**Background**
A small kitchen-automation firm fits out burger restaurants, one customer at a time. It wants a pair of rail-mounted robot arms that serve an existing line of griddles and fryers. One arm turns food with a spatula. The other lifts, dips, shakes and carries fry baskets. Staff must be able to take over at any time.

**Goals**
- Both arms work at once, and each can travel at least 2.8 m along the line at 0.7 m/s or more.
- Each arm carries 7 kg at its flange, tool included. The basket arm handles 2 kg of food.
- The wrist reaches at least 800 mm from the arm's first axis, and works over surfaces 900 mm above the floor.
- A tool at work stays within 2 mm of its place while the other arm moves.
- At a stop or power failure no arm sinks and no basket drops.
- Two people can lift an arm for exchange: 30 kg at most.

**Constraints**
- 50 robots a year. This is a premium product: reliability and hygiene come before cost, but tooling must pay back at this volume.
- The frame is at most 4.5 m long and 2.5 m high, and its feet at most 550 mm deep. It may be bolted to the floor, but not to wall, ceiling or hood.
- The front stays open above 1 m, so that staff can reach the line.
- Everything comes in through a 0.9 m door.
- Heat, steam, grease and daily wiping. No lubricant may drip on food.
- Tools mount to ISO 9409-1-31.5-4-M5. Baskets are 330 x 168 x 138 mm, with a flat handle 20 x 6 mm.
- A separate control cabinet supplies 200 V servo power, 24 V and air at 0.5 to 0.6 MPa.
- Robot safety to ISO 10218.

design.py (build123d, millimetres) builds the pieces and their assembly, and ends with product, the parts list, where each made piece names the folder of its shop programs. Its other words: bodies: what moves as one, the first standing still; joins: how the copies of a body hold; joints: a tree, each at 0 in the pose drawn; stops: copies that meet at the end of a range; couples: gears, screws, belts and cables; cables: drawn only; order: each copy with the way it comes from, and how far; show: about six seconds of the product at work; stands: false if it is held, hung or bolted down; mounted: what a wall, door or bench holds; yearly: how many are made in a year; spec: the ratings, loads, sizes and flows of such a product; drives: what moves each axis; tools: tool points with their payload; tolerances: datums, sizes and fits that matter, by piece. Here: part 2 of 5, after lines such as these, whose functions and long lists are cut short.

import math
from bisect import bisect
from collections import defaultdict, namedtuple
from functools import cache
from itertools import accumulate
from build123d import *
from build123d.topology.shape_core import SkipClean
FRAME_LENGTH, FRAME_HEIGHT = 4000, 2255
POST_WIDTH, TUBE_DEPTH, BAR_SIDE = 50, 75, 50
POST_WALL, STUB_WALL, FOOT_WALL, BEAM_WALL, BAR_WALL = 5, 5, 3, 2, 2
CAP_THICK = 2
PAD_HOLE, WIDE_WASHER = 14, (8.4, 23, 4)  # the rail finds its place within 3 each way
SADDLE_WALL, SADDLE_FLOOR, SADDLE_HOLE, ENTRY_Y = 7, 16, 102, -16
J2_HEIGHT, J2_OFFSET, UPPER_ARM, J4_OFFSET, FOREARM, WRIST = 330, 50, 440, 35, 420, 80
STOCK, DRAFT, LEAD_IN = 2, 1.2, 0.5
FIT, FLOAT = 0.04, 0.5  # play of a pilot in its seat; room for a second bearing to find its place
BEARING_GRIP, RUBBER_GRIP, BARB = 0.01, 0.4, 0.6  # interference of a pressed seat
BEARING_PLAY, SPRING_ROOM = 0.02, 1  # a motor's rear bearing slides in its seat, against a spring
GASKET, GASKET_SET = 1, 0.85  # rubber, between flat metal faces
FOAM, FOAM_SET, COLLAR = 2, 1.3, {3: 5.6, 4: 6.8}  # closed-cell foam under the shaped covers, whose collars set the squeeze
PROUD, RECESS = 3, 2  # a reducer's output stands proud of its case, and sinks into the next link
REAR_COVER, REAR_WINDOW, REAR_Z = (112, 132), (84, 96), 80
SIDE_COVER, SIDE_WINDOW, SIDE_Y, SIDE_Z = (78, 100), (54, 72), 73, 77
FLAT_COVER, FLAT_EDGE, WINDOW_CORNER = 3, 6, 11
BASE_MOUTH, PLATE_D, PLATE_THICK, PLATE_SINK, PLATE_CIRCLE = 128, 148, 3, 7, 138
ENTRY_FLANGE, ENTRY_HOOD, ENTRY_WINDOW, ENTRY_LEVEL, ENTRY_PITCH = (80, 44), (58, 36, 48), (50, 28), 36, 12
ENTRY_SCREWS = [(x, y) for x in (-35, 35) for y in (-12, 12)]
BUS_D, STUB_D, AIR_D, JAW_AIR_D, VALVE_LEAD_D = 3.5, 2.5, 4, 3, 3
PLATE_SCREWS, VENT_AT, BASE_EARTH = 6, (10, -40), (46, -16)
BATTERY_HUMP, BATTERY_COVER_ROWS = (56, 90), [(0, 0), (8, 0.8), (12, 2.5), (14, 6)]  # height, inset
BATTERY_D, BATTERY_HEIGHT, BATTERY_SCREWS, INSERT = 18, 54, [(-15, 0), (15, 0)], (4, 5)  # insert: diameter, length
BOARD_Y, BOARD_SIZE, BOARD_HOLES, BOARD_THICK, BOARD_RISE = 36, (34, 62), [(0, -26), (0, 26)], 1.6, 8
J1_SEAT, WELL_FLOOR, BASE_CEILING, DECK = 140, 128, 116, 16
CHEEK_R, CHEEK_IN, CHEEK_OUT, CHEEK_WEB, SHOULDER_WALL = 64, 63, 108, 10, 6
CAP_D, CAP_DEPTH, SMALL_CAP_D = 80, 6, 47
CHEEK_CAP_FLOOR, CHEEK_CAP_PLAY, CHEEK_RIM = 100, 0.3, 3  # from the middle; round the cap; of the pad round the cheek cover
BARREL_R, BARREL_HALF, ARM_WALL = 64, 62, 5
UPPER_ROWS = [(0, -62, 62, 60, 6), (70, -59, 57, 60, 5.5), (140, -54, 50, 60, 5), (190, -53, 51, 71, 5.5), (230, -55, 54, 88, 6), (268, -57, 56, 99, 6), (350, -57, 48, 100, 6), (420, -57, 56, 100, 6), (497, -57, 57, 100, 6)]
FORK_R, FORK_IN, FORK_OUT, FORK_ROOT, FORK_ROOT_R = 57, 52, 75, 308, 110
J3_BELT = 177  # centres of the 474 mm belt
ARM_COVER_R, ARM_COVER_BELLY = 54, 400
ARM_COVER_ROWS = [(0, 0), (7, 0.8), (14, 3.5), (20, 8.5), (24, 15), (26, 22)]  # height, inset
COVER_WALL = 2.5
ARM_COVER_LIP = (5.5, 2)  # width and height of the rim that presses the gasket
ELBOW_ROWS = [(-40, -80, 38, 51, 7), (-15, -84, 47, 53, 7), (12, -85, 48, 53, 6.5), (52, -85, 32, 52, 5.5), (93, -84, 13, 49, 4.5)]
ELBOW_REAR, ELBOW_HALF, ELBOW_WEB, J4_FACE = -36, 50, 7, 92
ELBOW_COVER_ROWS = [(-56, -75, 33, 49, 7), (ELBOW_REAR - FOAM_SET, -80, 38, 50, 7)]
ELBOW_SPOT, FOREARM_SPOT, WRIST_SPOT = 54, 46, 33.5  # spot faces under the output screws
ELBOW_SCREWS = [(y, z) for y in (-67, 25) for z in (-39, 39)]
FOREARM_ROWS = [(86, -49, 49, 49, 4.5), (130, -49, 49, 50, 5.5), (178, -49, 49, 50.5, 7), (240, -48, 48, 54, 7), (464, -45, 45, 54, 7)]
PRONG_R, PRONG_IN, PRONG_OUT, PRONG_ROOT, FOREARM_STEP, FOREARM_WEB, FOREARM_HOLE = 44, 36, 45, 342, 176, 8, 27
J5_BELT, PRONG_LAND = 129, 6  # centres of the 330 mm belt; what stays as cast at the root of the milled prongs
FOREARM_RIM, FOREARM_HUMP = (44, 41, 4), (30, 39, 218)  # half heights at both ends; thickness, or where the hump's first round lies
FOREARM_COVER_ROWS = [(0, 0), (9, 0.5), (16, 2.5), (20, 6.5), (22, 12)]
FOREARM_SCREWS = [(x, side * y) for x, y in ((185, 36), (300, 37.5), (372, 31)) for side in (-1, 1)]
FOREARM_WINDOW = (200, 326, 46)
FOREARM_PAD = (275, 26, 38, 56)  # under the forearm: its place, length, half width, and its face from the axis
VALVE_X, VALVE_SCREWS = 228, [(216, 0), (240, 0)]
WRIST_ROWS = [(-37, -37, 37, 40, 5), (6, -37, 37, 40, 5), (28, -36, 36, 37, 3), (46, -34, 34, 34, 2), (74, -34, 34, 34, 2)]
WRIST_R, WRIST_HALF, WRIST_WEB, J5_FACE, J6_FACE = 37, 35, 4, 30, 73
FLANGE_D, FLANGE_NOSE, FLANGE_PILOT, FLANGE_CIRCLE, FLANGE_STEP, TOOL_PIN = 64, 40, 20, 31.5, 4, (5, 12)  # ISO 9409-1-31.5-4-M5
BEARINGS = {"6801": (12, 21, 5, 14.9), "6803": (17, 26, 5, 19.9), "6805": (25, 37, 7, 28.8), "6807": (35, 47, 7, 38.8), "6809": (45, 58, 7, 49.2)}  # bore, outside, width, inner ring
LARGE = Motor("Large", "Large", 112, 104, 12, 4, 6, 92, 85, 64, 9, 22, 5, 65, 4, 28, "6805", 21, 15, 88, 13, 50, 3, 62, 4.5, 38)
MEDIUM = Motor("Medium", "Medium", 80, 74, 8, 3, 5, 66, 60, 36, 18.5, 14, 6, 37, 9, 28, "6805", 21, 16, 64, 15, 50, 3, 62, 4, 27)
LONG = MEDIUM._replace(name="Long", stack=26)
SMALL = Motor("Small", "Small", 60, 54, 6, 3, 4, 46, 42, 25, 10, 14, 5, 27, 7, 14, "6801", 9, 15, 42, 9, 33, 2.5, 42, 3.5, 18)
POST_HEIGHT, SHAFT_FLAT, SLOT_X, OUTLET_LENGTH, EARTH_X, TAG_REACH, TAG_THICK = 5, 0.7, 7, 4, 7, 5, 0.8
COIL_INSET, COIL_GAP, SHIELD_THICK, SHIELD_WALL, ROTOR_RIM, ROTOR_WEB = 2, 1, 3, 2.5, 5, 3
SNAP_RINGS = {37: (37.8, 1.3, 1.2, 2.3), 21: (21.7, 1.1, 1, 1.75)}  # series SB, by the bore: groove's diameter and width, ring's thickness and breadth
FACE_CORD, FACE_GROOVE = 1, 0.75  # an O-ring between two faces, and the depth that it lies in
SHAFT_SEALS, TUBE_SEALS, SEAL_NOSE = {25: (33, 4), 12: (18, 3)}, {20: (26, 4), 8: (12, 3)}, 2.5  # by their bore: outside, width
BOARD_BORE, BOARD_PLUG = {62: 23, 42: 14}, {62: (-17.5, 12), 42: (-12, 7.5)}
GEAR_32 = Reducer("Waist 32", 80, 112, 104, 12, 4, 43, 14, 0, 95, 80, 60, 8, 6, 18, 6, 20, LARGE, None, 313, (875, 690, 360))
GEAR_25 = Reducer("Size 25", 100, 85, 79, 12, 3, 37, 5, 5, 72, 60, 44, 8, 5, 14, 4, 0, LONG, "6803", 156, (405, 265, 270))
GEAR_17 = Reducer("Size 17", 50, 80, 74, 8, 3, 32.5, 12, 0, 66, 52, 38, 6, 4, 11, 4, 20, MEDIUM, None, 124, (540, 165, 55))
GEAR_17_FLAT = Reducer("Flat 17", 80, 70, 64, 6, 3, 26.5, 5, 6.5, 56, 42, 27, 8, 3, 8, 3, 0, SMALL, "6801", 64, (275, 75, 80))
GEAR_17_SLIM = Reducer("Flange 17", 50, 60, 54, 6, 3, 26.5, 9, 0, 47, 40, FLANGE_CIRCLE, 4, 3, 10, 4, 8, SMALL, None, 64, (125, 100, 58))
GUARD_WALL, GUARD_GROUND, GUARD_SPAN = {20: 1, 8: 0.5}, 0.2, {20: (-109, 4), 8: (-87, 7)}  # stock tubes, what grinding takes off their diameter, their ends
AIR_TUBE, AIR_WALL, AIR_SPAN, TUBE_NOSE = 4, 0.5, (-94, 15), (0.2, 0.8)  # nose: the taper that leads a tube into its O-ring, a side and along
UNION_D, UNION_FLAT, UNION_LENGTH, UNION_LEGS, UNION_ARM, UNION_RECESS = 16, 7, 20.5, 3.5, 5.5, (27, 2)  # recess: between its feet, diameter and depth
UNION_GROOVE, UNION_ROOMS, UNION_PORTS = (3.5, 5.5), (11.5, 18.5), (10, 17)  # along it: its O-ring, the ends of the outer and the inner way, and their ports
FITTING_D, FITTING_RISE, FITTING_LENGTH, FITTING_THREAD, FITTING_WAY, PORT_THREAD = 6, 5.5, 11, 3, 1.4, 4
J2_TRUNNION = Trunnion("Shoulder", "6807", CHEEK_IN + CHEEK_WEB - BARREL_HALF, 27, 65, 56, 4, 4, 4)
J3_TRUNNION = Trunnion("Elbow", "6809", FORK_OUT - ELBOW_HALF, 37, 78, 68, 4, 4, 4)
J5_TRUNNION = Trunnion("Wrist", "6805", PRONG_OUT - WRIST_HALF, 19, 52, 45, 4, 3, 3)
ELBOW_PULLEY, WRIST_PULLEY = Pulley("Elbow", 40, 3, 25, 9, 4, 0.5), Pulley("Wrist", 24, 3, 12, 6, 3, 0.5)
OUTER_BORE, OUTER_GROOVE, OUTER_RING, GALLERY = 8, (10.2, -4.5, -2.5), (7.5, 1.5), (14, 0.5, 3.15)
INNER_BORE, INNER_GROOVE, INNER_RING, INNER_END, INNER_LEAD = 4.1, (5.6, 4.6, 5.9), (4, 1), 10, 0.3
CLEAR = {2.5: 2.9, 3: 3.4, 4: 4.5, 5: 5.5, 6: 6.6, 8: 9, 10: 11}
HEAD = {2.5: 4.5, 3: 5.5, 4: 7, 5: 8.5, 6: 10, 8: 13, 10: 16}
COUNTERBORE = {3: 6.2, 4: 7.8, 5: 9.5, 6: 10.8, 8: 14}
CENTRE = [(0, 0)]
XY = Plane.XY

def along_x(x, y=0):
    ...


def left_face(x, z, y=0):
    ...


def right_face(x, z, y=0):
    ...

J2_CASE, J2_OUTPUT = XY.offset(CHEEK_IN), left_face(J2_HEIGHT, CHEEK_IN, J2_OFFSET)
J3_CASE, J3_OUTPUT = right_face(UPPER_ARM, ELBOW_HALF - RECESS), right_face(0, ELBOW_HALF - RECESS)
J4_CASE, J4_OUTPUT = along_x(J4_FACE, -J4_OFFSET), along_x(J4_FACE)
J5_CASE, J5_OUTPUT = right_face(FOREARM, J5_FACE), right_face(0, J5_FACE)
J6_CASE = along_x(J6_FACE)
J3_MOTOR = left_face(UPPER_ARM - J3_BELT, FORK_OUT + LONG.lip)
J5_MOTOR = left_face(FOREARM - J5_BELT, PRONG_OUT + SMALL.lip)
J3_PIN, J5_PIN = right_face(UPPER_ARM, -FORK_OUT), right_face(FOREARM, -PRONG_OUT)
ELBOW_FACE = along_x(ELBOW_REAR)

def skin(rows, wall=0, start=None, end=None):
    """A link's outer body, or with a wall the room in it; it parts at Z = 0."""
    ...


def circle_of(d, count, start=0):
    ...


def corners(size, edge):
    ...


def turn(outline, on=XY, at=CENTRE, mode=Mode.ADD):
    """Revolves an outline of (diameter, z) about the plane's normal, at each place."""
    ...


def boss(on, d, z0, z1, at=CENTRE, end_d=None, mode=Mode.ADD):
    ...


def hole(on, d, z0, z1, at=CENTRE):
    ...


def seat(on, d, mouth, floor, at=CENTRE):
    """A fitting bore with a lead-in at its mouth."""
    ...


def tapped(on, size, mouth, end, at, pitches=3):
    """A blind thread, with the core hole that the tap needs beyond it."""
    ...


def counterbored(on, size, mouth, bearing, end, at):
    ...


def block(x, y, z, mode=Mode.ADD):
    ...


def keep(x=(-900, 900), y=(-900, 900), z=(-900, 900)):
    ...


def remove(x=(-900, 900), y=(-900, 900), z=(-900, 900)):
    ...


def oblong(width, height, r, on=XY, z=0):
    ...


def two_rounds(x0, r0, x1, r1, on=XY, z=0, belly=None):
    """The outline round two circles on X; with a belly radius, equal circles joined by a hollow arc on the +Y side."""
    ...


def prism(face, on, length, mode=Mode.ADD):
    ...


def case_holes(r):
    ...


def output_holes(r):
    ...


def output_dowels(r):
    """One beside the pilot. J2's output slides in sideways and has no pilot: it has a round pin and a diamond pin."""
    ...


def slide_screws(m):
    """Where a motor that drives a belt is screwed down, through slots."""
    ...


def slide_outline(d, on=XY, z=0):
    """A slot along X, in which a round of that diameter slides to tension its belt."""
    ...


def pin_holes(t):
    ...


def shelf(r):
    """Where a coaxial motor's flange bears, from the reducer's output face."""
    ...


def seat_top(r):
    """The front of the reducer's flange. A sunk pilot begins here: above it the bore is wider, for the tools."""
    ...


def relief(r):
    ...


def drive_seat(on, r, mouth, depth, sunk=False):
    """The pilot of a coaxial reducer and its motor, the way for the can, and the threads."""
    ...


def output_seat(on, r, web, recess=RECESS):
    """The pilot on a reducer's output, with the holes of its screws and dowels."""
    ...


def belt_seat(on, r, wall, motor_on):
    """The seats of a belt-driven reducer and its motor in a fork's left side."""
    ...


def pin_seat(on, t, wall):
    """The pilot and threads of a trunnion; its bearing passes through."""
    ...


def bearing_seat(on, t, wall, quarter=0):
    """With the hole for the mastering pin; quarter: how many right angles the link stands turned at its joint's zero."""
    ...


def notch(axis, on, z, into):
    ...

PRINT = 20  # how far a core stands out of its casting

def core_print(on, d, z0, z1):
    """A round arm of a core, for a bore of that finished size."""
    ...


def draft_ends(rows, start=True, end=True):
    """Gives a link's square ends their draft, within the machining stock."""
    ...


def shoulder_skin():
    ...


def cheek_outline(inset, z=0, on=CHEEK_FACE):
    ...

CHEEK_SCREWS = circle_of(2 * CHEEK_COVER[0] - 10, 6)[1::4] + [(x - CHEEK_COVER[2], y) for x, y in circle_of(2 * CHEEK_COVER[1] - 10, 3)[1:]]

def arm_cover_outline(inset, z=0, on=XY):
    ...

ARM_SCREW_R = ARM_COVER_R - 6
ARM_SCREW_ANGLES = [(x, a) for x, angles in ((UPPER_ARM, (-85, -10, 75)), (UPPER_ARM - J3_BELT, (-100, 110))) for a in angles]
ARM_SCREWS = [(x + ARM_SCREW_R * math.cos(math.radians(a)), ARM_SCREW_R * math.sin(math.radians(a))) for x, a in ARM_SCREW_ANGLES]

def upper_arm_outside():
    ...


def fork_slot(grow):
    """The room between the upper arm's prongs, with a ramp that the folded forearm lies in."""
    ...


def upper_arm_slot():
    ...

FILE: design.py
@cache
def upper_arm_room():
    floor, wall = CHEEK_IN + shelf(GEAR_32), BARREL_HALF - 9
    with BuildPart() as part:
        add(skin(UPPER_ROWS, ARM_WALL, end=(FORK_R, "z")))
        keep(x=(20, FORK_ROOT), z=(9 - FORK_OUT, FORK_OUT - 9))
        add(fork_slot(6), mode=Mode.SUBTRACT)
        remove(x=(FORK_ROOT - 20, 900), z=(FORK_IN + 5, 900))
        remove(x=(FORK_ROOT - 20, 900), z=(-900, -FORK_IN - 5))
        hole(J3_MOTOR, LONG.flange + 2, 0, -LONG.lip - 14)
        for side in (1, -1):
            hole(XY, 12, side * (FORK_OUT - 13), side * FORK_OUT, ARM_SCREWS[3:])
        hole(XY, 2 * BARREL_R - 2, floor - DECK, BARREL_R)
        hole(XY, 2 * BARREL_R - 2, -wall, -BARREL_R)
        boss(XY, 2 * (BARREL_R - 7), -wall, floor - DECK)
        boss(XY, LARGE.can - 3, floor - DECK - 1, floor + 3)
        core_print(XY, GEAR_32.d, floor + STOCK, CHEEK_IN + seat_top(GEAR_32) + STOCK)
        core_print(XY, relief(GEAR_32), CHEEK_IN + seat_top(GEAR_32) + STOCK, BARREL_HALF + PRINT)
        core_print(right_face(0, 0), BEARINGS[J2_TRUNNION.bearing][1] - 3, wall - 1, BARREL_HALF + PRINT)
        core_print(left_face(UPPER_ARM - J3_BELT, 0), LONG.can, FORK_IN, FORK_OUT + PRINT)
        core_print(right_face(UPPER_ARM - J3_BELT, 0), LONG.can + 6, FORK_IN, FORK_OUT + PRINT)
    return part.part


@cache
def make_upper_arm():
    with BuildPart() as part:
        add(upper_arm_outside())
        add(upper_arm_slot(), mode=Mode.SUBTRACT)
        add(upper_arm_room(), mode=Mode.SUBTRACT)
        keep(z=(-FORK_OUT, FORK_OUT))
        for side in (1, -1):
            hole(XY, 2 * BARREL_R + 6, side * BARREL_HALF, side * FORK_OUT)
        drive_seat(J2_CASE, GEAR_32, BARREL_HALF - CHEEK_IN, DECK + 2, sunk=True)
        bearing_seat(right_face(0, -BARREL_HALF), J2_TRUNNION, 12)
        belt_seat(J3_CASE, GEAR_25, FORK_OUT - FORK_IN, J3_MOTOR)
        pin_seat(J3_PIN, J3_TRUNNION, FORK_OUT - FORK_IN)
        for side in (1, -1):
            tapped(XY, 4, side * FORK_OUT, side * (FORK_OUT - 8), ARM_SCREWS)
    return part.part


@cache
def elbow_outside():
    with BuildPart() as part:
        add(skin(ELBOW_ROWS))
        draft_ends(ELBOW_ROWS)
        keep(z=(-ELBOW_HALF - STOCK, ELBOW_HALF + STOCK))
    return part.part


@cache
def elbow_room():
    inner, floor = ELBOW_HALF - RECESS - ELBOW_WEB, J4_FACE + shelf(GEAR_17)
    with BuildPart() as part:
        add(skin(ELBOW_ROWS, ARM_WALL + 1))
        keep(x=(ELBOW_REAR + 8, floor - 12), z=(-inner, inner + 1))
        hole(J3_OUTPUT, 58, ELBOW_WEB + STOCK, 0)
        hole(ELBOW_FACE, 16, 0, 16, ELBOW_SCREWS)
        prism(oblong(70, 70, 14, along_x(ELBOW_REAR + 9, -21)), ELBOW_FACE, -13 - PRINT)
        boss(J4_CASE, MEDIUM.can - 3, shelf(GEAR_17) - 13, shelf(GEAR_17) + 3)
        boss(J4_CASE, GEAR_17.d - 2 * STOCK, shelf(GEAR_17) + STOCK, PRINT)
        core_print(right_face(0, 0), BEARINGS[J3_TRUNNION.bearing][1] - 3, inner - 4, ELBOW_HALF + PRINT)
    return part.part


@cache
def make_elbow():
    with BuildPart() as part:
        add(elbow_outside())
        add(elbow_room(), mode=Mode.SUBTRACT)
        keep(x=(ELBOW_REAR, J4_FACE - PROUD), z=(-ELBOW_HALF, ELBOW_HALF))
        output_seat(J3_OUTPUT, GEAR_25, ELBOW_WEB)
        hole(J3_OUTPUT, ELBOW_SPOT, ELBOW_WEB, ELBOW_WEB + 4)
        bearing_seat(right_face(0, -ELBOW_HALF), J3_TRUNNION, 14, quarter=1)
        drive_seat(J4_CASE, GEAR_17, -PROUD, 14, sunk=True)
        notch(4, J4_CASE, -PROUD, -1)
        tapped(ELBOW_FACE, 4, 0, 8, ELBOW_SCREWS)
    return part.part


def forearm_pad(wall):
    x, length, half, face = FOREARM_PAD
    extrude(oblong(length - 2 * wall, 30, 8 - wall, left_face(x, 0, 15 + wall - face)), half - wall, both=True, taper=DRAFT)


@cache
def forearm_outside():
    with BuildPart() as part:
        add(skin(FOREARM_ROWS, end=(PRONG_R, "z")))
        forearm_pad(0)
        draft_ends(FOREARM_ROWS, end=False)
        for side in (1, -1):
            remove(x=(FOREARM_STEP + STOCK, 900), z=(side * (PRONG_OUT + STOCK), side * 900))
    return part.part


@cache
def forearm_room():
    start, end, width = FOREARM_WINDOW
    with BuildPart() as part:
        add(skin(FOREARM_ROWS, ARM_WALL, end=(PRONG_R, "z")))
        forearm_pad(ARM_WALL)
        keep(x=(J4_FACE + FOREARM_WEB + STOCK, PRONG_ROOT - 8), z=(8 - PRONG_OUT, PRONG_OUT - 8))
        hole(XY, 10, 28, PRONG_OUT, FOREARM_SCREWS[:4])
        hole(XY, 10, -28, -PRONG_OUT, FOREARM_SCREWS[:4])
        boss(J4_OUTPUT, FOREARM_HOLE - 2 * STOCK, FOREARM_WEB + 3, -PRINT)
        boss(along_x(PRONG_ROOT), SMALL_CAP_D - 2 * STOCK, -9, 1)
        block((PRONG_ROOT, FOREARM + 70), (-70, 70), (STOCK - PRONG_IN, PRONG_IN - STOCK))
        core_print(left_face(FOREARM, 0), GEAR_17_FLAT.nose, PRONG_IN - STOCK - 1, PRONG_OUT + PRINT)
        core_print(right_face(FOREARM, 0), BEARINGS[J5_TRUNNION.bearing][1], PRONG_IN - STOCK - 1, PRONG_OUT + PRINT)
        core_print(left_face(FOREARM - J5_BELT, 0), SMALL.can, 30, PRONG_OUT + PRINT)
        extrude(oblong(end - start, width, 16, right_face((start + end) / 2, -30)), 15 + PRINT, taper=DRAFT)
    return part.part


@cache
def make_forearm():
    with BuildPart() as part:
        add(forearm_outside())
        add(forearm_room(), mode=Mode.SUBTRACT)
        keep(x=(J4_FACE - RECESS, 900))
        for side in (1, -1):
            remove(x=(FOREARM_STEP, 900), z=(side * PRONG_OUT, side * 900))
        remove(x=(PRONG_ROOT + PRONG_LAND, 900), z=(-PRONG_IN, PRONG_IN))
        output_seat(J4_OUTPUT, GEAR_17, FOREARM_WEB)
        notch(4, J4_OUTPUT, -RECESS, 1)
        hole(J4_OUTPUT, FOREARM_HOLE, 0, FOREARM_WEB)
        hole(J4_OUTPUT, FOREARM_SPOT, FOREARM_WEB, FOREARM_WEB + 4)
        hole(along_x(PRONG_ROOT), SMALL_CAP_D, 0, -CAP_DEPTH)
        hole(along_x(PRONG_ROOT), SMALL_CAP_D - 2, 0, -10)
        belt_seat(J5_CASE, GEAR_17_FLAT, PRONG_OUT - PRONG_IN, J5_MOTOR)
        pin_seat(J5_PIN, J5_TRUNNION, PRONG_OUT - PRONG_IN)
        hole(XY, CLEAR[3], PRONG_OUT, PRONG_OUT - 10, VALVE_SCREWS)
        for side in (1, -1):
            tapped(XY, 3, side * PRONG_OUT, side * (PRONG_OUT - 7), FOREARM_SCREWS[:4])
            hole(XY, 3, side * PRONG_OUT, side * PRONG_IN, FOREARM_SCREWS[4:])
    return part.part


@cache
def wrist_outside():
    with BuildPart() as part:
        add(skin(WRIST_ROWS, start=(WRIST_R, "z")))
        draft_ends(WRIST_ROWS, start=False)
        keep(z=(-WRIST_HALF - STOCK, WRIST_HALF + STOCK))
    return part.part


@cache
def wrist_room():
    inner = J5_FACE - WRIST_WEB - STOCK
    with BuildPart() as part:
        add(skin(WRIST_ROWS, ARM_WALL, start=(WRIST_R, "z")))
        keep(x=(-900, J6_FACE + shelf(GEAR_17_SLIM) - 12.5), z=(-inner - 2, inner))
        boss(J6_CASE, SMALL.can - 3, shelf(GEAR_17_SLIM) - 13, shelf(GEAR_17_SLIM) + 3)
        boss(J6_CASE, GEAR_17_SLIM.d - 2 * STOCK, shelf(GEAR_17_SLIM) + STOCK, PRINT)
        core_print(right_face(0, 0), BEARINGS[J5_TRUNNION.bearing][1] - 3, inner - 3, WRIST_HALF + PRINT)
    return part.part


@cache
def make_wrist():
    with BuildPart() as part:
        add(wrist_outside())
        add(wrist_room(), mode=Mode.SUBTRACT)
        keep(x=(-900, J6_FACE - PROUD), z=(-WRIST_HALF, WRIST_HALF))
        hole(J5_OUTPUT, GEAR_17_FLAT.nose + 2, -RECESS, -WRIST_HALF)
        output_seat(J5_OUTPUT, GEAR_17_FLAT, WRIST_WEB)
        hole(J5_OUTPUT, WRIST_SPOT, WRIST_WEB, WRIST_WEB + 4)
        bearing_seat(right_face(0, -WRIST_HALF), J5_TRUNNION, 14)
        drive_seat(J6_CASE, GEAR_17_SLIM, -PROUD, 32)
        notch(6, J6_CASE, -PROUD, -1)
    return part.part


# ---------------------------------------------------------------- covers and gaskets
def dome(outline, rows):
    """A cover on z = 0, lofted through insets of its outline; returns the room to be taken out of it."""
    top = rows[-1][0]
    outer = Solid.make_loft([outline(inset, z).outer_wire() for z, inset in rows])
    inner = Solid.make_loft([outline(inset + COVER_WALL, -1 + z * (top + 1 - COVER_WALL) / top).outer_wire() for z, inset in rows])
    add(outer)
    return inner


def cover_screws(size, at, bearing, top):
    boss(XY, COLLAR[size], 0, -FOAM_SET, at)
    counterbored(XY, size, top + 1, bearing, -FOAM_SET, at)


def hollow_out(inner, at, d, top):
    """Takes the room out of a cover, and leaves a boss round each screw."""
    add(inner.cut(*[Solid.make_cylinder(d / 2, top + 2, Plane((x, y, -2))) for x, y in at]), mode=Mode.SUBTRACT)


def screw_bays(width, z0, z1):
    """From each of the arm cover's screws out through its rim."""
    ways = [left_face(x, 0).rotated((0, 0, a)) for x, a in ARM_SCREW_ANGLES]
    return [Solid.extrude(two_rounds(ARM_SCREW_R, width / 2, ARM_COVER_R + 2, width / 2, on, z0), (0, 0, z1 - z0)) for on in ways]


@cache
def make_left_arm_cover():
    top, (lip_width, lip_height) = ARM_COVER_ROWS[-1][0], ARM_COVER_LIP
    with BuildPart() as lip:
        prism(arm_cover_outline(0), XY, lip_height)
        prism(arm_cover_outline(lip_width), XY, lip_height, Mode.SUBTRACT)
    with BuildPart() as part:
        add(dome(arm_cover_outline, ARM_COVER_ROWS).cut(lip.part, *screw_bays(10.4, -2, top)), mode=Mode.SUBTRACT)
        add(screw_bays(COUNTERBORE[4], 8, top + 1), mode=Mode.SUBTRACT)
        boss(XY, COLLAR[4], 0, -FOAM_SET, ARM_SCREWS)
        hole(XY, CLEAR[4], 8, -FOAM_SET, ARM_SCREWS)
    return part.part


@cache
def make_right_arm_cover():
    left = make_left_arm_cover()
    with BuildPart() as part:
        add(left)
        mirror(about=Plane.XZ, mode=Mode.REPLACE)
    return part.part


def gasket(outside, inside, size, at, land=None, thick=FOAM):
    """A flat seal, with a land round each screw."""
    with BuildPart() as part:
        prism(outside, XY, thick)
        prism(inside, XY, thick, Mode.SUBTRACT)
        if land:
            boss(XY, land, 0, thick, at)
        hole(XY, COLLAR[size] + 0.2 if thick == FOAM else CLEAR[size], 0, thick, at)
    return part.part


def make_arm_gasket():
    return gasket(arm_cover_outline(0), arm_cover_outline(6), 4, ARM_SCREWS, 11.5)


def forearm_rim():
    root, tip, _ = FOREARM_RIM
    with BuildSketch() as sketch:
        with BuildLine():
            Polyline((FOREARM, tip), (FOREARM_STEP + 0.5, root), (FOREARM_STEP + 0.5, -root), (FOREARM, -tip))
            ThreePointArc((FOREARM, -tip), (FOREARM + tip, 0), (FOREARM, tip))
        make_face()
        fillet(sketch.vertices().group_by(Axis.X)[0], 3)
    return sketch.sketch.face()


def forearm_hump(inset, z=0):
    root, tip, x = FOREARM_HUMP
    return two_rounds(x, root - inset, FOREARM, tip - inset, z=z)


@cache
def make_forearm_cover():
    top = FOREARM_COVER_ROWS[-1][0]
    with BuildPart() as part:
        prism(forearm_rim(), XY, FOREARM_RIM[2])
        hollow_out(dome(forearm_hump, FOREARM_COVER_ROWS), FOREARM_SCREWS[4:], 10, top)
        cover_screws(3, FOREARM_SCREWS, FOREARM_RIM[2] - 1, top)
    return part.part


def make_forearm_gasket():
    return gasket(forearm_rim(), forearm_hump(COVER_WALL), 3, FOREARM_SCREWS, 10)


CHEEK_COVER_ROWS = [(0, 0), (3, 0.5), (6, 3), (8, 9)]


@cache
def make_cheek_cover():
    top = CHEEK_COVER_ROWS[-1][0]
    with BuildPart() as part:
        hollow_out(dome(lambda inset, z: cheek_outline(inset, z, XY), CHEEK_COVER_ROWS), CHEEK_SCREWS, 9, top)
        cover_screws(3, CHEEK_SCREWS, 3, top)
    return part.part


def make_cheek_cap():
    """Carries the cheek's rounded skin on, flush, over the way to J2's output screws. It is bedded in sealant and painted with the shoulder;
    without that way the screws could be neither drilled for nor driven"""
    outside, d = shoulder_skin(), CAP_D - CHEEK_CAP_PLAY
    with BuildPart() as part:
        boss(XY, d, CHEEK_CAP_FLOOR, CHEEK_OUT + STOCK, [(J2_HEIGHT, J2_OFFSET)])
        add(outside, mode=Mode.INTERSECT)
    return part.part


def make_cheek_gasket():
    return gasket(cheek_outline(0, on=XY), cheek_outline(9.5, on=XY), 3, CHEEK_SCREWS)


@cache
def make_elbow_cover():
    ends = dict(start=(13, "flat"))
    with BuildPart() as part:
        add(skin(ELBOW_COVER_ROWS, **ends))
        room = skin(ELBOW_COVER_ROWS, COVER_WALL + 0.5, **ends)
        add(room.cut(*[Solid.make_cylinder(6, 40, along_x(ELBOW_REAR - 35).shift_origin((ELBOW_REAR - 35, y, z))) for y, z in ELBOW_SCREWS]), mode=Mode.SUBTRACT)
        boss(ELBOW_FACE, COLLAR[4], -FOAM_SET - 1, 0, ELBOW_SCREWS)
        counterbored(ELBOW_FACE, 4, -40, -FOAM_SET - 8, 0, ELBOW_SCREWS)
    return part.part


def make_elbow_gasket():
    _, y0, y1, half, _ = ELBOW_COVER_ROWS[-1]
    middle = left_face((y0 + y1) / 2, 0)
    return gasket(oblong(y1 - y0 - 1, 2 * half - 1, 20, middle), oblong(72, 72, 14, middle), 4, ELBOW_SCREWS)


def make_rear_cover():
    with BuildPart() as part:
        prism(oblong(*REAR_COVER, 5), XY, FLAT_COVER)
        hole(XY, CLEAR[4], 0, FLAT_COVER, corners(REAR_COVER, FLAT_EDGE))
    return part.part


def make_battery_cover():
    """A raised lid on a flange. It carries the battery on two bosses with brass inserts."""
    (width, height), top = BATTERY_HUMP, BATTERY_COVER_ROWS[-1][0]
    with BuildPart() as part:
        prism(oblong(*SIDE_COVER, 5), XY, FLAT_COVER)
        inner = dome(lambda inset, z: oblong(width - 2 * inset, height - 2 * inset, 9, z=z), BATTERY_COVER_ROWS)
        hollow_out(inner, BATTERY_SCREWS, 9, top)
        cover_screws(4, corners(SIDE_COVER, FLAT_EDGE), FLAT_COVER, top)
        hole(XY, INSERT[0], 0, INSERT[1] + 2, BATTERY_SCREWS)
    return part.part


def make_rear_gasket():
    return gasket(oblong(*REAR_COVER, 5), oblong(*REAR_WINDOW, WINDOW_CORNER), 4, corners(REAR_COVER, FLAT_EDGE), thick=GASKET)


def make_battery_gasket():
    return gasket(oblong(*SIDE_COVER, 5), oblong(*SIDE_WINDOW, WINDOW_CORNER), 4, corners(SIDE_COVER, FLAT_EDGE))


def make_plate_gasket():
    with BuildPart() as part:
        boss(XY, PLATE_D, 0, GASKET)
        hole(XY, BASE_MOUTH, 0, GASKET)
        hole(XY, CLEAR[4], 0, GASKET, circle_of(PLATE_CIRCLE, PLATE_SCREWS))
    return part.part


# ---------------------------------------------------------------- servo motors: z = 0 on the flange's face, the shaft toward +z
def journal(m):
    return BEARINGS[m.bearing][0]


def end_wall(m):
    return BEARINGS[m.bearing][2] + 2


def can_length(m):
    return m.front + m.stack + m.coil + COIL_GAP + m.floor


def board_face(m):
    return -can_length(m) - m.brake_length - POST_HEIGHT


def post_holes(m):
    return circle_of(m.posts, 3, 90)


def outlet_at(m):
    return [(0, -m.lead_r)]


def earth_at(m):
    return [(EARTH_X, -round(math.sqrt((m.lead_r + 1) ** 2 - EARTH_X**2), 1))]


def can_ring(m):
    """The bore of the O-ring that lies round the shield, and shuts the reducer's grease in."""
    return m.stator + 3

def can_outline(m):
    outside, back, stop = BEARINGS[m.bearing][1] + BEARING_PLAY, -can_length(m), -m.front - m.stack
    hub, room, mouth, groove = back + end_wall(m), m.stator - 3, m.stator + 2, can_ring(m) + 2 * FACE_CORD
    inside = [(journal(m) + 2, back), (journal(m) + 2, back + 2 - SPRING_ROOM), (outside, back + 2 - SPRING_ROOM), (outside, hub, LEAD_IN), (room, hub), (room, stop), (m.stator, stop), (m.stator, -SHIELD_THICK, 0.3), (mouth, -SHIELD_THICK)]
    inside += [(mouth, 0, LEAD_IN)] if m is LONG else [(mouth, -FACE_GROOVE, 0.3), (groove, -FACE_GROOVE), (groove, 0)]
    pilot = m.flange - FIT / 2 if m is LARGE else m.flange
    return inside + [(pilot, 0, LEAD_IN), (pilot, -m.lip, LEAD_IN), (m.can, -m.lip), (m.can, back, 1)]


def coil_trench(m):
    """Outside, inside, top and floor of the ring in which the large motor's rear end winding lies round its bearing."""
    return m.stator - 3, m.posts + 6, end_wall(m) - can_length(m), m.floor - can_length(m)


def can_slots(m):
    """For the motors that drive belts."""
    return [slide_outline(CLEAR[m.screw], left_face(x, 0, y)) for x, y in slide_screws(m)] if m in (LONG, SMALL) else []


def make_can(m):
    back = -can_length(m)
    with BuildPart() as part:
        turn(can_outline(m))
        if m is LARGE:
            outside, inside, top, floor = coil_trench(m)
            turn([(inside, floor), (outside, floor), (outside, top), (inside, top)], mode=Mode.SUBTRACT)
            hole(XY, 3, back, floor, earth_at(m))
        else:
            tapped(XY, 3, back, back + 5, earth_at(m), pitches=2)
        for slot in can_slots(m):
            prism(slot, XY, -m.lip, Mode.SUBTRACT)
        if m is not LONG:
            hole(XY, CLEAR[m.screw], 0, -m.lip, case_holes(m))
        hole(XY, m.post_screw, back, back + end_wall(m), post_holes(m))
        hole(XY, m.lead + 1.1, back, -m.front - m.stack, outlet_at(m))
    return part.part


def ring_groove(m):
    """Diameter, from, to: its far flank holds the snap ring against the front bearing's outer ring."""
    d, width, thick, _ = SNAP_RINGS[BEARINGS[m.bearing][1]]
    return d, -end_wall(m) - thick, -end_wall(m) - thick + width


def shield_boss(m):
    """Its diameter, and where it ends."""
    return BEARINGS[m.bearing][1] + 2 * SHIELD_WALL, ring_groove(m)[1] - 1.3


def shield_outline(m):
    """It slides into the can and is set with retaining compound, so that neither the pilot nor the bearing seat is strained. Its nose holds the shaft seal."""
    outside, (d, depth) = BEARINGS[m.bearing][1] - BEARING_GRIP, shield_boss(m)
    rim, seal = m.stator + 2 - FIT / 2, SHAFT_SEALS[journal(m)][0]
    return [(outside, depth, LEAD_IN), (outside, -2), (seal, -2), (seal, SEAL_NOSE, 0.3), (seal + 4, SEAL_NOSE), (seal + 4, 0), (rim, 0), (rim, -SHIELD_THICK, LEAD_IN), (d, -SHIELD_THICK), (d, depth, LEAD_IN)]


def make_shield(m):
    """The front bearing lies between a shoulder and a snap ring, and takes the wave generator's thrust both ways."""
    with BuildPart() as part:
        turn(shield_outline(m))
        hole(XY, *ring_groove(m))
    return part.part


def make_snap_ring(bore):
    """z = 0 on the bearing."""
    groove, _, thick, breadth = SNAP_RINGS[bore]
    with BuildPart() as part:
        boss(XY, groove, 0, -thick)
        hole(XY, groove - 2 * breadth, 0, -thick)
        remove(x=(0, bore), y=(-bore / 12, bore / 12))
    return part.part


def make_o_ring(bore, cord):
    with BuildPart() as part:
        Torus((bore + cord) / 2, cord / 2)
    return part.part


def shaft_tail(m):
    return board_face(m) + 1.5


def shaft_outline(m, stock=0):
    d, front, rear, tail = journal(m) + BEARING_GRIP + stock, -end_wall(m), end_wall(m) - can_length(m), shaft_tail(m)
    return [(m.hollow, tail), (m.hollow, m.nose), (d, m.nose, 0.3), (d, front), (m.seat, front, 0.3), (m.seat, rear, 0.3), (d, rear), (d, tail, 0.3)]


def flat(d, z0, z1):
    remove(y=(d / 2 - SHAFT_FLAT, d), z=(z0, z1))


def make_shaft(m):
    with BuildPart() as part:
        turn(shaft_outline(m))
        flat(journal(m), SEAL_NOSE + 0.5, m.nose)
        flat(journal(m), -can_length(m), shaft_tail(m))
    return part.part


def flatted_bore(d, z0, z1):
    with BuildSketch(XY.offset(z0)) as sketch:
        Circle(d / 2 + FIT / 2)
        with Locations((0, d - SHAFT_FLAT + FIT / 2)):
            Rectangle(d, d, mode=Mode.SUBTRACT)
    extrude(sketch.sketch, z1 - z0, mode=Mode.SUBTRACT)


def sleeve(outside, bore, z0, z1, edge=0.3):
    turn([(bore, z0, edge), (outside, z0, edge), (outside, z1, edge), (bore, z1, edge)])


def make_stator(m):
    """The iron, with a potted end winding on each side; the flying leads leave in a sleeve through the can's end wall."""
    front, back = -m.front, -m.front - m.stack
    with BuildPart() as part:
        sleeve(m.stator - FIT, m.bore, back, front)
        sleeve(m.stator - 2 * COIL_INSET, m.coil_bore, back - m.coil, front + m.coil, 1)
        boss(XY, m.lead + 0.5, back - m.coil + 2, -can_length(m) - OUTLET_LENGTH, outlet_at(m))
    return part.part


def make_rotor(m):
    """As long as the stator's iron. The large one is a rim of magnets on a web, and its hub is set back from the shield's boss."""
    front, back = -m.front, -m.front - m.stack
    with BuildPart() as part:
        sleeve(m.bore - 1, m.seat + FIT, back, front)
        if m is LARGE:
            rim, hub, web = m.bore - 1 - 2 * ROTOR_RIM, m.seat + 2 * ROTOR_WEB, back + ROTOR_WEB
            hole(XY, rim, front, shield_boss(m)[1] - 1)
            turn([(hub, web), (rim, web), (rim, front), (hub, front)], mode=Mode.SUBTRACT)
    return part.part


def make_brake(m):
    """Coil, springs and pressure plate, with three posts for the encoder board. For brake, disc and magnet ring z = 0 on the can's back."""
    back, hub, disc = -m.brake_length, journal(m) + 7, m.posts - 5
    with BuildPart() as part:
        turn([(hub, 0), (m.brake, 0), (m.brake, back, LEAD_IN), (hub, back), (hub, -4.1), (disc + 0.6, -4.1), (disc + 0.6, -1.9), (hub, -1.9)])
        boss(XY, 6, back, back - POST_HEIGHT, post_holes(m))
        hole(XY, CLEAR[m.post_screw], 0, back - POST_HEIGHT, post_holes(m))
        block((-m.lead / 2 - 1, EARTH_X + TAG_REACH + 2), (earth_at(m)[0][1] + 3.5, -m.can), (0, back), Mode.SUBTRACT)
    return part.part


def make_brake_disc(m):
    with BuildPart() as part:
        boss(XY, journal(m) + 6, -0.5, -m.brake_length)
        boss(XY, m.posts - 5, -2, -4)
        flatted_bore(journal(m), -m.brake_length, 0)
    return part.part


def make_magnet_ring(m):
    back = -m.brake_length
    with BuildPart() as part:
        boss(XY, BOARD_BORE[m.board] + 10, back - 0.5, back - 3)
        flatted_bore(journal(m) + BEARING_GRIP, back - 3, back)
    return part.part


def board_notch(m):
    """Half width and depth from the centre of the notch where the motor's cable passes."""
    return 4.5, m.lead_r - 3


def make_encoder_board(m):
    """The sensor is on the underside, facing the magnet ring."""
    half, depth = board_notch(m)
    with BuildPart() as part:
        boss(XY, m.board, 0, BOARD_THICK)
        hole(XY, BOARD_BORE[m.board], 0, BOARD_THICK)
        hole(XY, m.post_screw + 0.2, 0, BOARD_THICK, post_holes(m))
        if depth < m.board / 2:
            hole(XY, 2 * half, 0, BOARD_THICK, [(0, -depth - half)])
    return part.part


def make_bearing_spring(name):
    """A disc spring behind the outer ring, drawn 0.2 into it; z = 0 on the can's shoulder."""
    bore, outside, _, _ = BEARINGS[name]
    top = SPRING_ROOM + 0.2
    with BuildPart() as part:
        turn([(bore + 2.4, 0), (bore + 3, 0), (outside - 0.4, top - 0.4), (outside - 0.4, top), (outside - 1, top), (bore + 2.4, 0.4)])
    return part.part


def make_earth_tag():
    """A ring terminal whose barrel stands upright."""
    with BuildPart() as part:
        boss(XY, 6, 0, TAG_THICK)
        block((0, TAG_REACH), (-1.2, 1.2), (0, TAG_THICK))
        boss(XY, 2.8, 0, OUTLET_LENGTH, [(TAG_REACH, 0)])
        hole(XY, 3.2, 0, TAG_THICK)
    return part.part


def ball_track(d, width):
    return [(d, 0), (d, width / 2 - 0.3), (d - 1.2, width / 2), (d, width / 2 + 0.3), (d, width)]


def make_inner_ring(name):
    bore, _, width, ring = BEARINGS[name]
    with BuildPart() as part:
        turn([(bore, 0), *ball_track(ring, width), (bore, width)])
    return part.part


def make_outer_ring(name):
    _, outside, width, ring = BEARINGS[name]
    with BuildPart() as part:
        turn([(outside, 0, 0.3), (outside, width, 0.3), *ball_track(ring + 0.5, width)[::-1]])
    return part.part


# ---------------------------------------------------------------- strain wave reducers: z = 0 on the output face, the case toward -z
SEAL_WIDTH, SEAL_WALL = 3, 2.5


def raceway(r, d):
    """The crossed rollers' V, from the front to the back."""
    middle = -(PROUD + SEAL_WIDTH + r.out_length) / 2
    return [(d, middle + 0.8), (d + 1.6, middle), (d, middle - 0.8)]


def gear_back(r):
    """Where the gear set ends: at the input bearing, or at the motor's shaft seal."""
    return (BEARINGS[r.input][2] if r.input else SEAL_NOSE) - r.length


def cup_d(r):
    """A gear's size is its pitch diameter in tenths of an inch."""
    return round(2.54 * int(r.name[-2:]))


def hub_end(r):
    """A coaxial wave generator's hub reaches past the motor's shaft, and holds the seal on the guard tube, or is closed."""
    return r.motor.nose - r.length + 0.5 + (TUBE_SEALS[r.bore][1] if r.bore else 2)


def make_circular_spline(r):
    """The case: rigid ring and the crossed roller bearing's outer ring."""
    teeth, rim = cup_d(r) + 0.2, seat_top(r)
    step = math.copysign(0.1, teeth - r.out) - r.out_length
    inside = [(r.out + 2 * SEAL_WALL, -PROUD), (r.out + 2 * SEAL_WALL, -PROUD - SEAL_WIDTH), (r.out + 0.1, -PROUD - SEAL_WIDTH), *raceway(r, r.out + 0.1), (r.out + 0.1, step), (teeth, step)]
    if r.input:
        bore = BEARINGS[r.input][1] - BEARING_GRIP
        back = [(teeth, gear_back(r)), (bore, gear_back(r)), (bore, -r.length, 0.3), (r.circle - 7, -r.length, LEAD_IN), (r.circle - 7, rim - r.lip)]
    else:
        back = [(teeth, -r.length)]
    with BuildPart() as part:
        turn(inside + back + [(r.d, rim - r.lip, LEAD_IN), (r.d, rim), (r.nose, rim), (r.nose, -PROUD, 0.3)])
        hole(XY, CLEAR[r.screw], rim, rim - r.lip, case_holes(r))
    return part.part


def make_flexspline(r):
    """The toothed cup, on the bearing's inner ring and output flange."""
    cup, mouth, floor, bore = cup_d(r), gear_back(r) + 0.5, -r.out_length - 0.5, r.bore - GUARD_GROUND + FIT if r.bore else 0
    with BuildPart() as part:
        turn([(bore, 0), (r.out, 0, LEAD_IN), *raceway(r, r.out), (r.out, -r.out_length), (cup, -r.out_length), (cup, mouth), (cup - 1.2, mouth), (cup - 1.2, floor), (bore, floor)])
        hole(XY, r.out_screw, 0, 1 - r.out_length, output_holes(r))
        hole(XY, r.dowel + 0.02, 0, -dowel_depth(r), output_dowels(r))
        if r.input:
            _, outside, width, _ = BEARINGS[r.input]
            seat(XY, outside + BEARING_PLAY, 0, -width - 2 * FLOAT)
            hole(XY, outside - 3, 0, floor)
        elif hub_end(r) + 0.5 > floor:
            hole(XY, journal(r.motor) + 6, floor, hub_end(r) + 0.5)
    return part.part


def dowel_depth(r):
    return 5 if r.out_length < 10 else 8


def make_wave_generator(r):
    m, back = r.motor, gear_back(r) + 0.5
    with BuildPart() as part:
        boss(XY, cup_d(r) - 1.3, back, back + cup_d(r) // 8)
        if r.input:
            bore, _, width, ring = BEARINGS[r.input]
            d, end, front = bore + BEARING_GRIP, -r.length - (ELBOW_PULLEY if m is LONG else WRIST_PULLEY).width - 2, -FLOAT - width
            turn([(0, end), (d, end, 0.3), (d, gear_back(r)), (int(ring), gear_back(r)), (int(ring), front), (d, front), (d, -FLOAT, 0.3), (0, -FLOAT)])
            flat(bore, -r.length - 0.5, -900)
        else:
            boss(XY, journal(m) + 5, back, hub_end(r))
            flatted_bore(journal(m) + BEARING_GRIP, back, m.nose - r.length + 0.5)
            if r.bore:
                hole(XY, TUBE_SEALS[r.bore][0], m.nose - r.length + 0.5, hub_end(r))
    return part.part


def seal_ring(shaft, outside, width):
    """A lip seal with its back on z = 0 and its body toward -z."""
    lip, rim, inside = shaft - RUBBER_GRIP, outside + RUBBER_GRIP / 2, outside - 2
    with BuildPart() as part:
        turn([(lip, 0), (rim, 0), (rim, -width, 0.3), (inside, -width), (inside, -1), (lip, -1.6)])
    return part.part


def make_lip_seal(r):
    return seal_ring(r.out, r.out + 2 * SEAL_WALL, SEAL_WIDTH)


def make_shaft_seal(d):
    return seal_ring(d, *SHAFT_SEALS[d])


def make_tube_seal(r):
    return seal_ring(r.bore - GUARD_GROUND, *TUBE_SEALS[r.bore])


def nosed_tube(outside, bore, start, end):
    inset, length = TUBE_NOSE
    return [(bore, start), (outside, start), (outside, end - length), (outside - 2 * inset, end), (bore, end)]


def guard_outline(d):
    """J6's has a nose at each end, for the O-rings in the union and in the adapter."""
    (start, end), outside, bore, (inset, length) = GUARD_SPAN[d], d - GUARD_GROUND, d - 2 * GUARD_WALL[d], TUBE_NOSE
    if d == GEAR_17_SLIM.bore:
        return [(bore, start), (outside - 2 * inset, start), *nosed_tube(outside, bore, start + length, end)[1:]]
    return [(bore, start), (outside, start), (outside, end), (bore, end)]


def make_guard_tube(d):
    """Keeps the harness off the spinning rotor shaft; in J6 it is the outer way for the gripper's air."""
    with BuildPart() as part:
        turn(guard_outline(d))
    return part.part


def air_tube_outline():
    return nosed_tube(AIR_TUBE, AIR_TUBE - 2 * AIR_WALL, *AIR_SPAN)


def make_air_tube():
    with BuildPart() as part:
        turn(air_tube_outline())
    return part.part


def make_tube_bush(d=20):
    """Caps a guard tube's end at z = 0 with a flared mouth, over which the cores slide."""
    grip, bore = d - GUARD_GROUND - RUBBER_GRIP, d - 2 * GUARD_WALL[d] - 0.4
    with BuildPart() as part:
        turn([(bore, 0), (bore, 1), (bore + 1.2, 2.4), (bore + 4, 3), (d + 4, 3, 0.5), (d + 4, -3.5), (grip, -3.5, 0.3), (grip, 0)])
    return part.part


UNION_FOOT = board_face(SMALL) - BOARD_THICK - GEAR_17_SLIM.length  # from J6's output face
UNION_SEAT = (INNER_BORE, UNION_FOOT - AIR_SPAN[0] + FLOAT)  # of the air tube: diameter, floor
# One port on each flat; x points the way that its elbow's hose leaves, to J5's trunnion.
PORT_FACES = [Plane((side * UNION_FLAT, 0, z), x_dir=(0, -1, 0), z_dir=(side, 0, 0)) for side, z in zip((1, -1), UNION_PORTS)]
UNION_SHOULDER = UNION_PORTS[0] - FITTING_D / 2 - 0.5


def union_blank():
    spider = SMALL.posts + UNION_ARM + 0.5
    return [(0, 0), (spider, 0), (spider, UNION_LEGS), (UNION_D, UNION_LEGS), (UNION_D, UNION_LENGTH, LEAD_IN), (0, UNION_LENGTH)]


def union_spider():
    hub = UNION_D / 2 + 0.5
    with BuildSketch() as sketch:
        Circle(hub)
        with PolarLocations(SMALL.posts / 4, 3, 90):
            SlotCenterToCenter(SMALL.posts / 2, UNION_ARM)
        fillet([v for v in sketch.vertices() if abs(math.hypot(v.X, v.Y) - hub) < 0.01 and abs(v.Y) > 0.01], 3.5)
    return sketch.sketch.face()


def make_air_union():
    """Hands the gripper's air from the wrist to the turning flange. It stands on z = 0, on three feet behind J6's encoder board.
    The guard tube turns in its O-ring, and opens into the outer way. The air tube is sealed into its seat with retaining compound,
    opens into the inner way, and stands still: the adapter's O-ring turns on its other end."""
    spider, (recess, floor) = union_spider(), UNION_RECESS
    with BuildPart() as part:
        prism(spider, XY, UNION_LENGTH)
        turn(union_blank(), mode=Mode.INTERSECT)
        hole(XY, recess, 0, floor)
        hole(XY, CLEAR[SMALL.post_screw], 0, UNION_LEGS, post_holes(SMALL))
        seat(XY, OUTER_BORE, floor, UNION_ROOMS[0])
        hole(XY, OUTER_GROOVE[0], *UNION_GROOVE)
        seat(XY, UNION_SEAT[0], UNION_ROOMS[0], UNION_SEAT[1])
        hole(XY, AIR_TUBE - 2 * AIR_WALL, floor, UNION_ROOMS[1])
        for side, face in zip((1, -1), PORT_FACES):
            remove(x=(side * UNION_FLAT, side * UNION_D), z=(UNION_SHOULDER, 900))
            tapped(face, 3, 0, -PORT_THREAD, CENTRE, pitches=6)
    return part.part


def make_air_elbow():
    """z = 0 on its sealing face; the hose goes in along x."""
    barrel = along_x(0).shift_origin((0, 0, FITTING_RISE))
    with BuildPart() as part:
        turn([(0, -FITTING_THREAD), (3, -FITTING_THREAD, 0.3), (3, 0), (FITTING_D - 0.5, 0), (FITTING_D - 0.5, FITTING_RISE + FITTING_D / 2 + 0.5, LEAD_IN), (0, FITTING_RISE + FITTING_D / 2 + 0.5)])
        boss(barrel, FITTING_D, 0, FITTING_LENGTH)
        hole(barrel, JAW_AIR_D, FITTING_LENGTH - 7, FITTING_LENGTH)
        hole(barrel, FITTING_WAY + 0.4, -1, FITTING_LENGTH)
        hole(XY, FITTING_WAY, -FITTING_THREAD, FITTING_RISE)
    return part.part


def trunnion_outline(t):
    """The reducer's crossed rollers locate the link: this bearing slides to its place on the journal, where retaining compound sets it."""
    d, outside, width, ring = BEARINGS[t.bearing]
    end, shoulder = -t.length - width, FLOAT - t.length
    return [(t.bore, end, 1), (t.bore, t.lip, 1.5), (t.flange, t.lip, LEAD_IN), (t.flange, 0), (outside + 1, 0), (outside + 1, -5, LEAD_IN), (int(ring), -5), (int(ring), shoulder), (d - FIT / 2, shoulder), (d - FIT / 2, end, LEAD_IN)]


def make_trunnion(t):
    """Two threads in the flange jack it out again."""
    with BuildPart() as part:
        turn(trunnion_outline(t))
        hole(XY, CLEAR[t.screw], 0, t.lip, pin_holes(t))
        hole(XY, t.screw, 0, t.lip, circle_of(t.circle, 2))
    return part.part


def make_cable_bush(t):
    """Lines a trunnion's bore; a barb holds it."""
    end, outside = -t.length - BEARINGS[t.bearing][2], t.bore + RUBBER_GRIP
    with BuildPart() as part:
        turn([(t.bore - 2, end - 1, 0.3), (t.bore, end - 1), (t.bore + 2 + 2 * BARB, end), (outside, end), (outside, t.lip), (t.bore + 6, t.lip), (t.bore + 6, t.lip + 1.5, 0.5), (t.bore - 2, t.lip + 1.5, 1)])
    return part.part


def pulley_d(p):
    """Over the teeth of an HTD 3M pulley."""
    return p.teeth * p.pitch / math.pi - 0.76


def set_screw_length(p):
    return max(n for n in (4, 5, 6, 8, 10, 12, 16) if n < (pulley_d(p) - p.bore) / 2 + SHAFT_FLAT - 0.4 * p.pitch)


def make_pulley(p):
    """z = 0 in the middle of the belt. The flat in its bore drives it; the set screw only keeps it in its place."""
    half = p.width / 2 + 0.5
    with BuildPart() as part:
        boss(XY, pulley_d(p), -half, half)
        hole(XY, 0.6 * p.pitch, -half, half, circle_of(pulley_d(p) - 0.2 * p.pitch, p.teeth))
        for side in (1, -1) if p.flange else ():
            boss(XY, round(pulley_d(p) + 4), side * half, side * (half + p.flange))
        flatted_bore(p.bore, -half - 1, half + 1)
        hole(Plane.ZX, p.screw, 0, pulley_d(p))
    return part.part


def make_belt(p, centres):
    with BuildPart() as part:
        for grow, mode in ((0.45 * p.pitch, Mode.ADD), (0, Mode.SUBTRACT)):
            prism(two_rounds(0, pulley_d(p) / 2 + grow, centres, pulley_d(p) / 2 + grow, z=-p.width / 2), XY, p.width, mode)
    return part.part


def make_sealing_cap(d):
    """A rubber-coated steel end cap, flush at z = 0."""
    with BuildPart() as part:
        turn([(0, 0), (d + RUBBER_GRIP, 0), (d + RUBBER_GRIP, -CAP_DEPTH, LEAD_IN), (d - 4, -CAP_DEPTH), (d - 4, -1.5), (0, -1.5)])
    return part.part


FLANGE_THICK = WRIST - J6_FACE
FLANGE_SCREWS = circle_of(FLANGE_CIRCLE, 4, 45)


def flange_outline():
    top, step = FLANGE_THICK, FLANGE_THICK - FLANGE_STEP
    return [(GEAR_17_SLIM.out + FIT, -RECESS, LEAD_IN), (GEAR_17_SLIM.out + FIT, 0), (FLANGE_PILOT, 0), (FLANGE_PILOT, top, LEAD_IN), (FLANGE_NOSE, top, 0.3), (FLANGE_NOSE, step), (FLANGE_D, step, 1), (FLANGE_D, -RECESS, LEAD_IN)]


def make_tool_flange():
    """The reducer's dowel ends inside it; the standard's pin hole lies opposite, and is left free for the tool's own pin."""
    with BuildPart() as part:
        turn(flange_outline())
        hole(XY, 5, 0, FLANGE_THICK, FLANGE_SCREWS)
        hole(XY, GEAR_17_SLIM.dowel + 0.02, 0, FLANGE_THICK, output_dowels(GEAR_17_SLIM))
        hole(XY, TOOL_PIN[0] + 0.02, 0, FLANGE_THICK, [(-FLANGE_CIRCLE / 2, 0)])
        counterbored(XY, 3, FLANGE_THICK, FLANGE_THICK - 3.2, 0, output_holes(GEAR_17_SLIM))
        notch(6, XY, FLANGE_THICK - FLANGE_STEP, -1)
    return part.part


# ---------------------------------------------------------------- the electrics in the base, and the valve
def standoff_holes():
    return [(-y, BOARD_Y + x) for x, y in BOARD_HOLES]


def entry_holes():
    return [(ENTRY_Y + x, y) for x, y in ENTRY_SCREWS]


def make_connector_plate():
    with BuildPart() as part:
        boss(XY, PLATE_D, 0, PLATE_THICK)
        prism(oblong(*ENTRY_WINDOW, 5, left_face(ENTRY_Y, 0)), XY, PLATE_THICK, Mode.SUBTRACT)
        hole(XY, CLEAR[4], 0, PLATE_THICK, [*circle_of(PLATE_CIRCLE, PLATE_SCREWS), BASE_EARTH])
        hole(XY, 3, 0, PLATE_THICK, [*entry_holes(), VENT_AT])
        hole(XY, CLEAR[3], 0, PLATE_THICK, standoff_holes())
    return part.part


def make_vent():
    """One lets the valve's exhaust from the sealed arm into the saddle's tub, and a second out through its lid."""
    with BuildPart() as part:
        with BuildSketch():
            RegularPolygon(3.5, 6, major_radius=False)
        extrude(amount=6)
        boss(XY, 3, 0, -PLATE_THICK)
        hole(XY, 1.6, -PLATE_THICK, 6)
    return part.part


LUG_THICK, LUG_REACH = 0.8, 14


def make_ring_terminal():
    with BuildPart() as part:
        boss(XY, 8, 0, LUG_THICK)
        block((0, LUG_REACH), (-2, 2), (0, LUG_THICK))
        block((7, LUG_REACH), (-2, 2), (0, 4))
        hole(XY, 4.3, 0, LUG_THICK)
    return part.part


# Diameter, place in the cable entry, place in the chain (toward the outside of its bend, and height), and corner of the bundle between them.
TRUNK = {"large motors": (10, 1.5, (0, 19), (1, -1)), "small motors": (10, 0.5, (0, 30), (1, 1)), "signal": (8, -0.5, (2.5, 9.5), (-1, -1)), "air": (AIR_D, -1.5, (-4.5, 9.5), (-1, 1))}
SERVO_CABLE, BUNDLE = (9, 40), 5.5  # diameter and height in the chain; half the pitch of the bundle


def make_cable_entry():
    """A sealed hood on z = 0, whose split grommets take cables with their plugs on; they come from +y."""
    length, width, height = ENTRY_HOOD
    with BuildPart() as part:
        prism(oblong(*ENTRY_FLANGE, 5), XY, 4)
        prism(oblong(length, width, 5), XY, height)
        prism(oblong(*ENTRY_WINDOW, 3), XY, height - 3, Mode.SUBTRACT)
        hole(XY, CLEAR[3], 0, 4, ENTRY_SCREWS)
        for d, k, *_ in TRUNK.values():
            hole(Plane.ZX, d, 0, width, [(ENTRY_LEVEL, k * ENTRY_PITCH)])
    return part.part


def make_plug(size):
    """A keyed plug in its socket, along x, with its latch."""
    length, width, height = size
    with BuildPart() as part:
        Box(length, width, height)
        block((-4, 4), (width / 2, width / 2 + 1.5), (-1.5, 1.5))
    return part.part


def make_battery():
    """z = 0 on the cover's inside."""
    with BuildPart() as part:
        block((-20, 20), (-7, 7), (0, 2))
        block((-BATTERY_D / 2, BATTERY_D / 2), (-BATTERY_HEIGHT / 2, BATTERY_HEIGHT / 2), (0, BATTERY_D / 2))
        boss(Plane.ZX, BATTERY_D - 1, -BATTERY_HEIGHT / 2, BATTERY_HEIGHT / 2, [(BATTERY_D / 2, 0)])
        hole(XY, CLEAR[3], 0, 2, BATTERY_SCREWS)
    return part.part


def make_standoff():
    with BuildPart() as part:
        with BuildSketch():
            RegularPolygon(2.75, 6, major_radius=False)
            Circle(1.5, mode=Mode.SUBTRACT)
        extrude(amount=BOARD_RISE)
    return part.part


def make_base_board():
    with BuildPart() as part:
        prism(oblong(*BOARD_SIZE, 2), XY, BOARD_THICK)
        hole(XY, 3.2, 0, BOARD_THICK, BOARD_HOLES)
    return part.part


def make_valve():
    """z = 0 on the forearm's wall; its ports and plug point to -z."""
    with BuildPart() as part:
        block((-26, 26), (-7, 7), (-16, 0))
        boss(XY, 7, -16, -21, [(x, 0) for x in (-20, -8, 8, 20)])
        hole(XY, 3, 0, -8, [(x - VALVE_X, y) for x, y in VALVE_SCREWS])
    return part.part


# ---------------------------------------------------------------- fasteners: z = 0 under the head
def make_screw(size, length):
    key = {2.5: 2, 3: 2.5, 4: 3, 5: 4, 6: 5, 8: 6, 10: 8}[size]
    with BuildPart() as part:
        turn([(0, -length), (size, -length, min(0.12 * size, 0.6)), (size, 0), (HEAD[size], 0), (HEAD[size], size, size / 10), (0, size)])
        with BuildSketch(XY.offset(size)) as socket:
            RegularPolygon(key / 2, 6, major_radius=False)
        extrude(socket.sketch, -0.55 * size, mode=Mode.SUBTRACT)
    return part.part


def make_button_screw(size, length):
    head, height, key = {3: (5.7, 1.65, 2), 4: (7.6, 2.2, 2.5), 8: (14, 4.4, 5)}[size]
    with BuildPart() as part:
        turn([(0, -length), (size, -length, 0.12 * size), (size, 0), (head, 0), (head, 0.15 * height), (0.8 * head, 0.65 * height), (0.45 * head, height), (0, height)])
        with BuildSketch(XY.offset(height)) as socket:
            RegularPolygon(key / 2, 6, major_radius=False)
        extrude(socket.sketch, -0.6 * height, mode=Mode.SUBTRACT)
    return part.part


def make_set_screw(size, length):
    with BuildPart() as part:
        turn([(0, -length), (size, -length, 0.12 * size), (size, 0), (0, 0)])
        with BuildSketch() as socket:
            RegularPolygon(size / 4, 6, major_radius=False)
        extrude(socket.sketch, -0.45 * size, mode=Mode.SUBTRACT)
    return part.part


def make_dowel(d, length, pull=0):
    """pull: the thread by which it is drawn out of a blind hole."""
    with BuildPart() as part:
        turn([(0, 0), (d, 0, d / 10), (d, length, d / 10), (0, length)])
        if pull:
            hole(XY, pull, length, length - 1.5 * pull)
    return part.part


def make_diamond_pin(d, length, pull):
    """Its upper half is relieved to two lands that face along y, so that it only clocks."""
    pin = make_dowel(d, length, pull)
    with BuildPart() as part:
        add(pin)
        with BuildSketch(XY.offset(length / 2)):
            Circle(d)
            Polygon((0.4 * d, 0), (0, 0.75 * d), (-0.4 * d, 0), (0, -0.75 * d), align=None, mode=Mode.SUBTRACT)
        extrude(amount=length, mode=Mode.SUBTRACT)
    return part.part


def make_insert():
    d, length = INSERT
    with BuildPart() as part:
        turn([(3, 0), (d, 0), (d, -length), (3, -length)])
    return part.part


WASHERS = {8: WIDE_WASHER, 12: (13, 24, 2.5)}  # bore, outside, thickness


def make_washer(size):
    bore, outside, thick = WASHERS[size]
    with BuildPart() as part:
        boss(XY, outside, 0, thick)
        hole(XY, bore, 0, thick)
    return part.part


def make_nut(size):
    flats, height = {4: (7, 3.2), 8: (13, 4), 12: (18, 10.8)}[size]
    with BuildPart() as part:
        with BuildSketch():
            RegularPolygon(flats / 2, 6, major_radius=False)
            Circle(size / 2, mode=Mode.SUBTRACT)
        extrude(amount=height)
    return part.part


# ---------------------------------------------------------------- frame: tubes lie along z from 0, with their width along x
def tube(width, depth, wall, length, corner=None):
    corner = corner or wall
    with BuildPart() as part:
        with BuildSketch():
            RectangleRounded(width, depth, corner)
            if corner > wall:
                RectangleRounded(width - 2 * wall, depth - 2 * wall, corner - wall, mode=Mode.SUBTRACT)
            else:
                Rectangle(width - 2 * wall, depth - 2 * wall, mode=Mode.SUBTRACT)
        extrude(amount=length)
    return part.part


# width, depth, wall, length
POST = (POST_WIDTH, TUBE_DEPTH, POST_WALL, FRAME_HEIGHT - CAP_THICK)
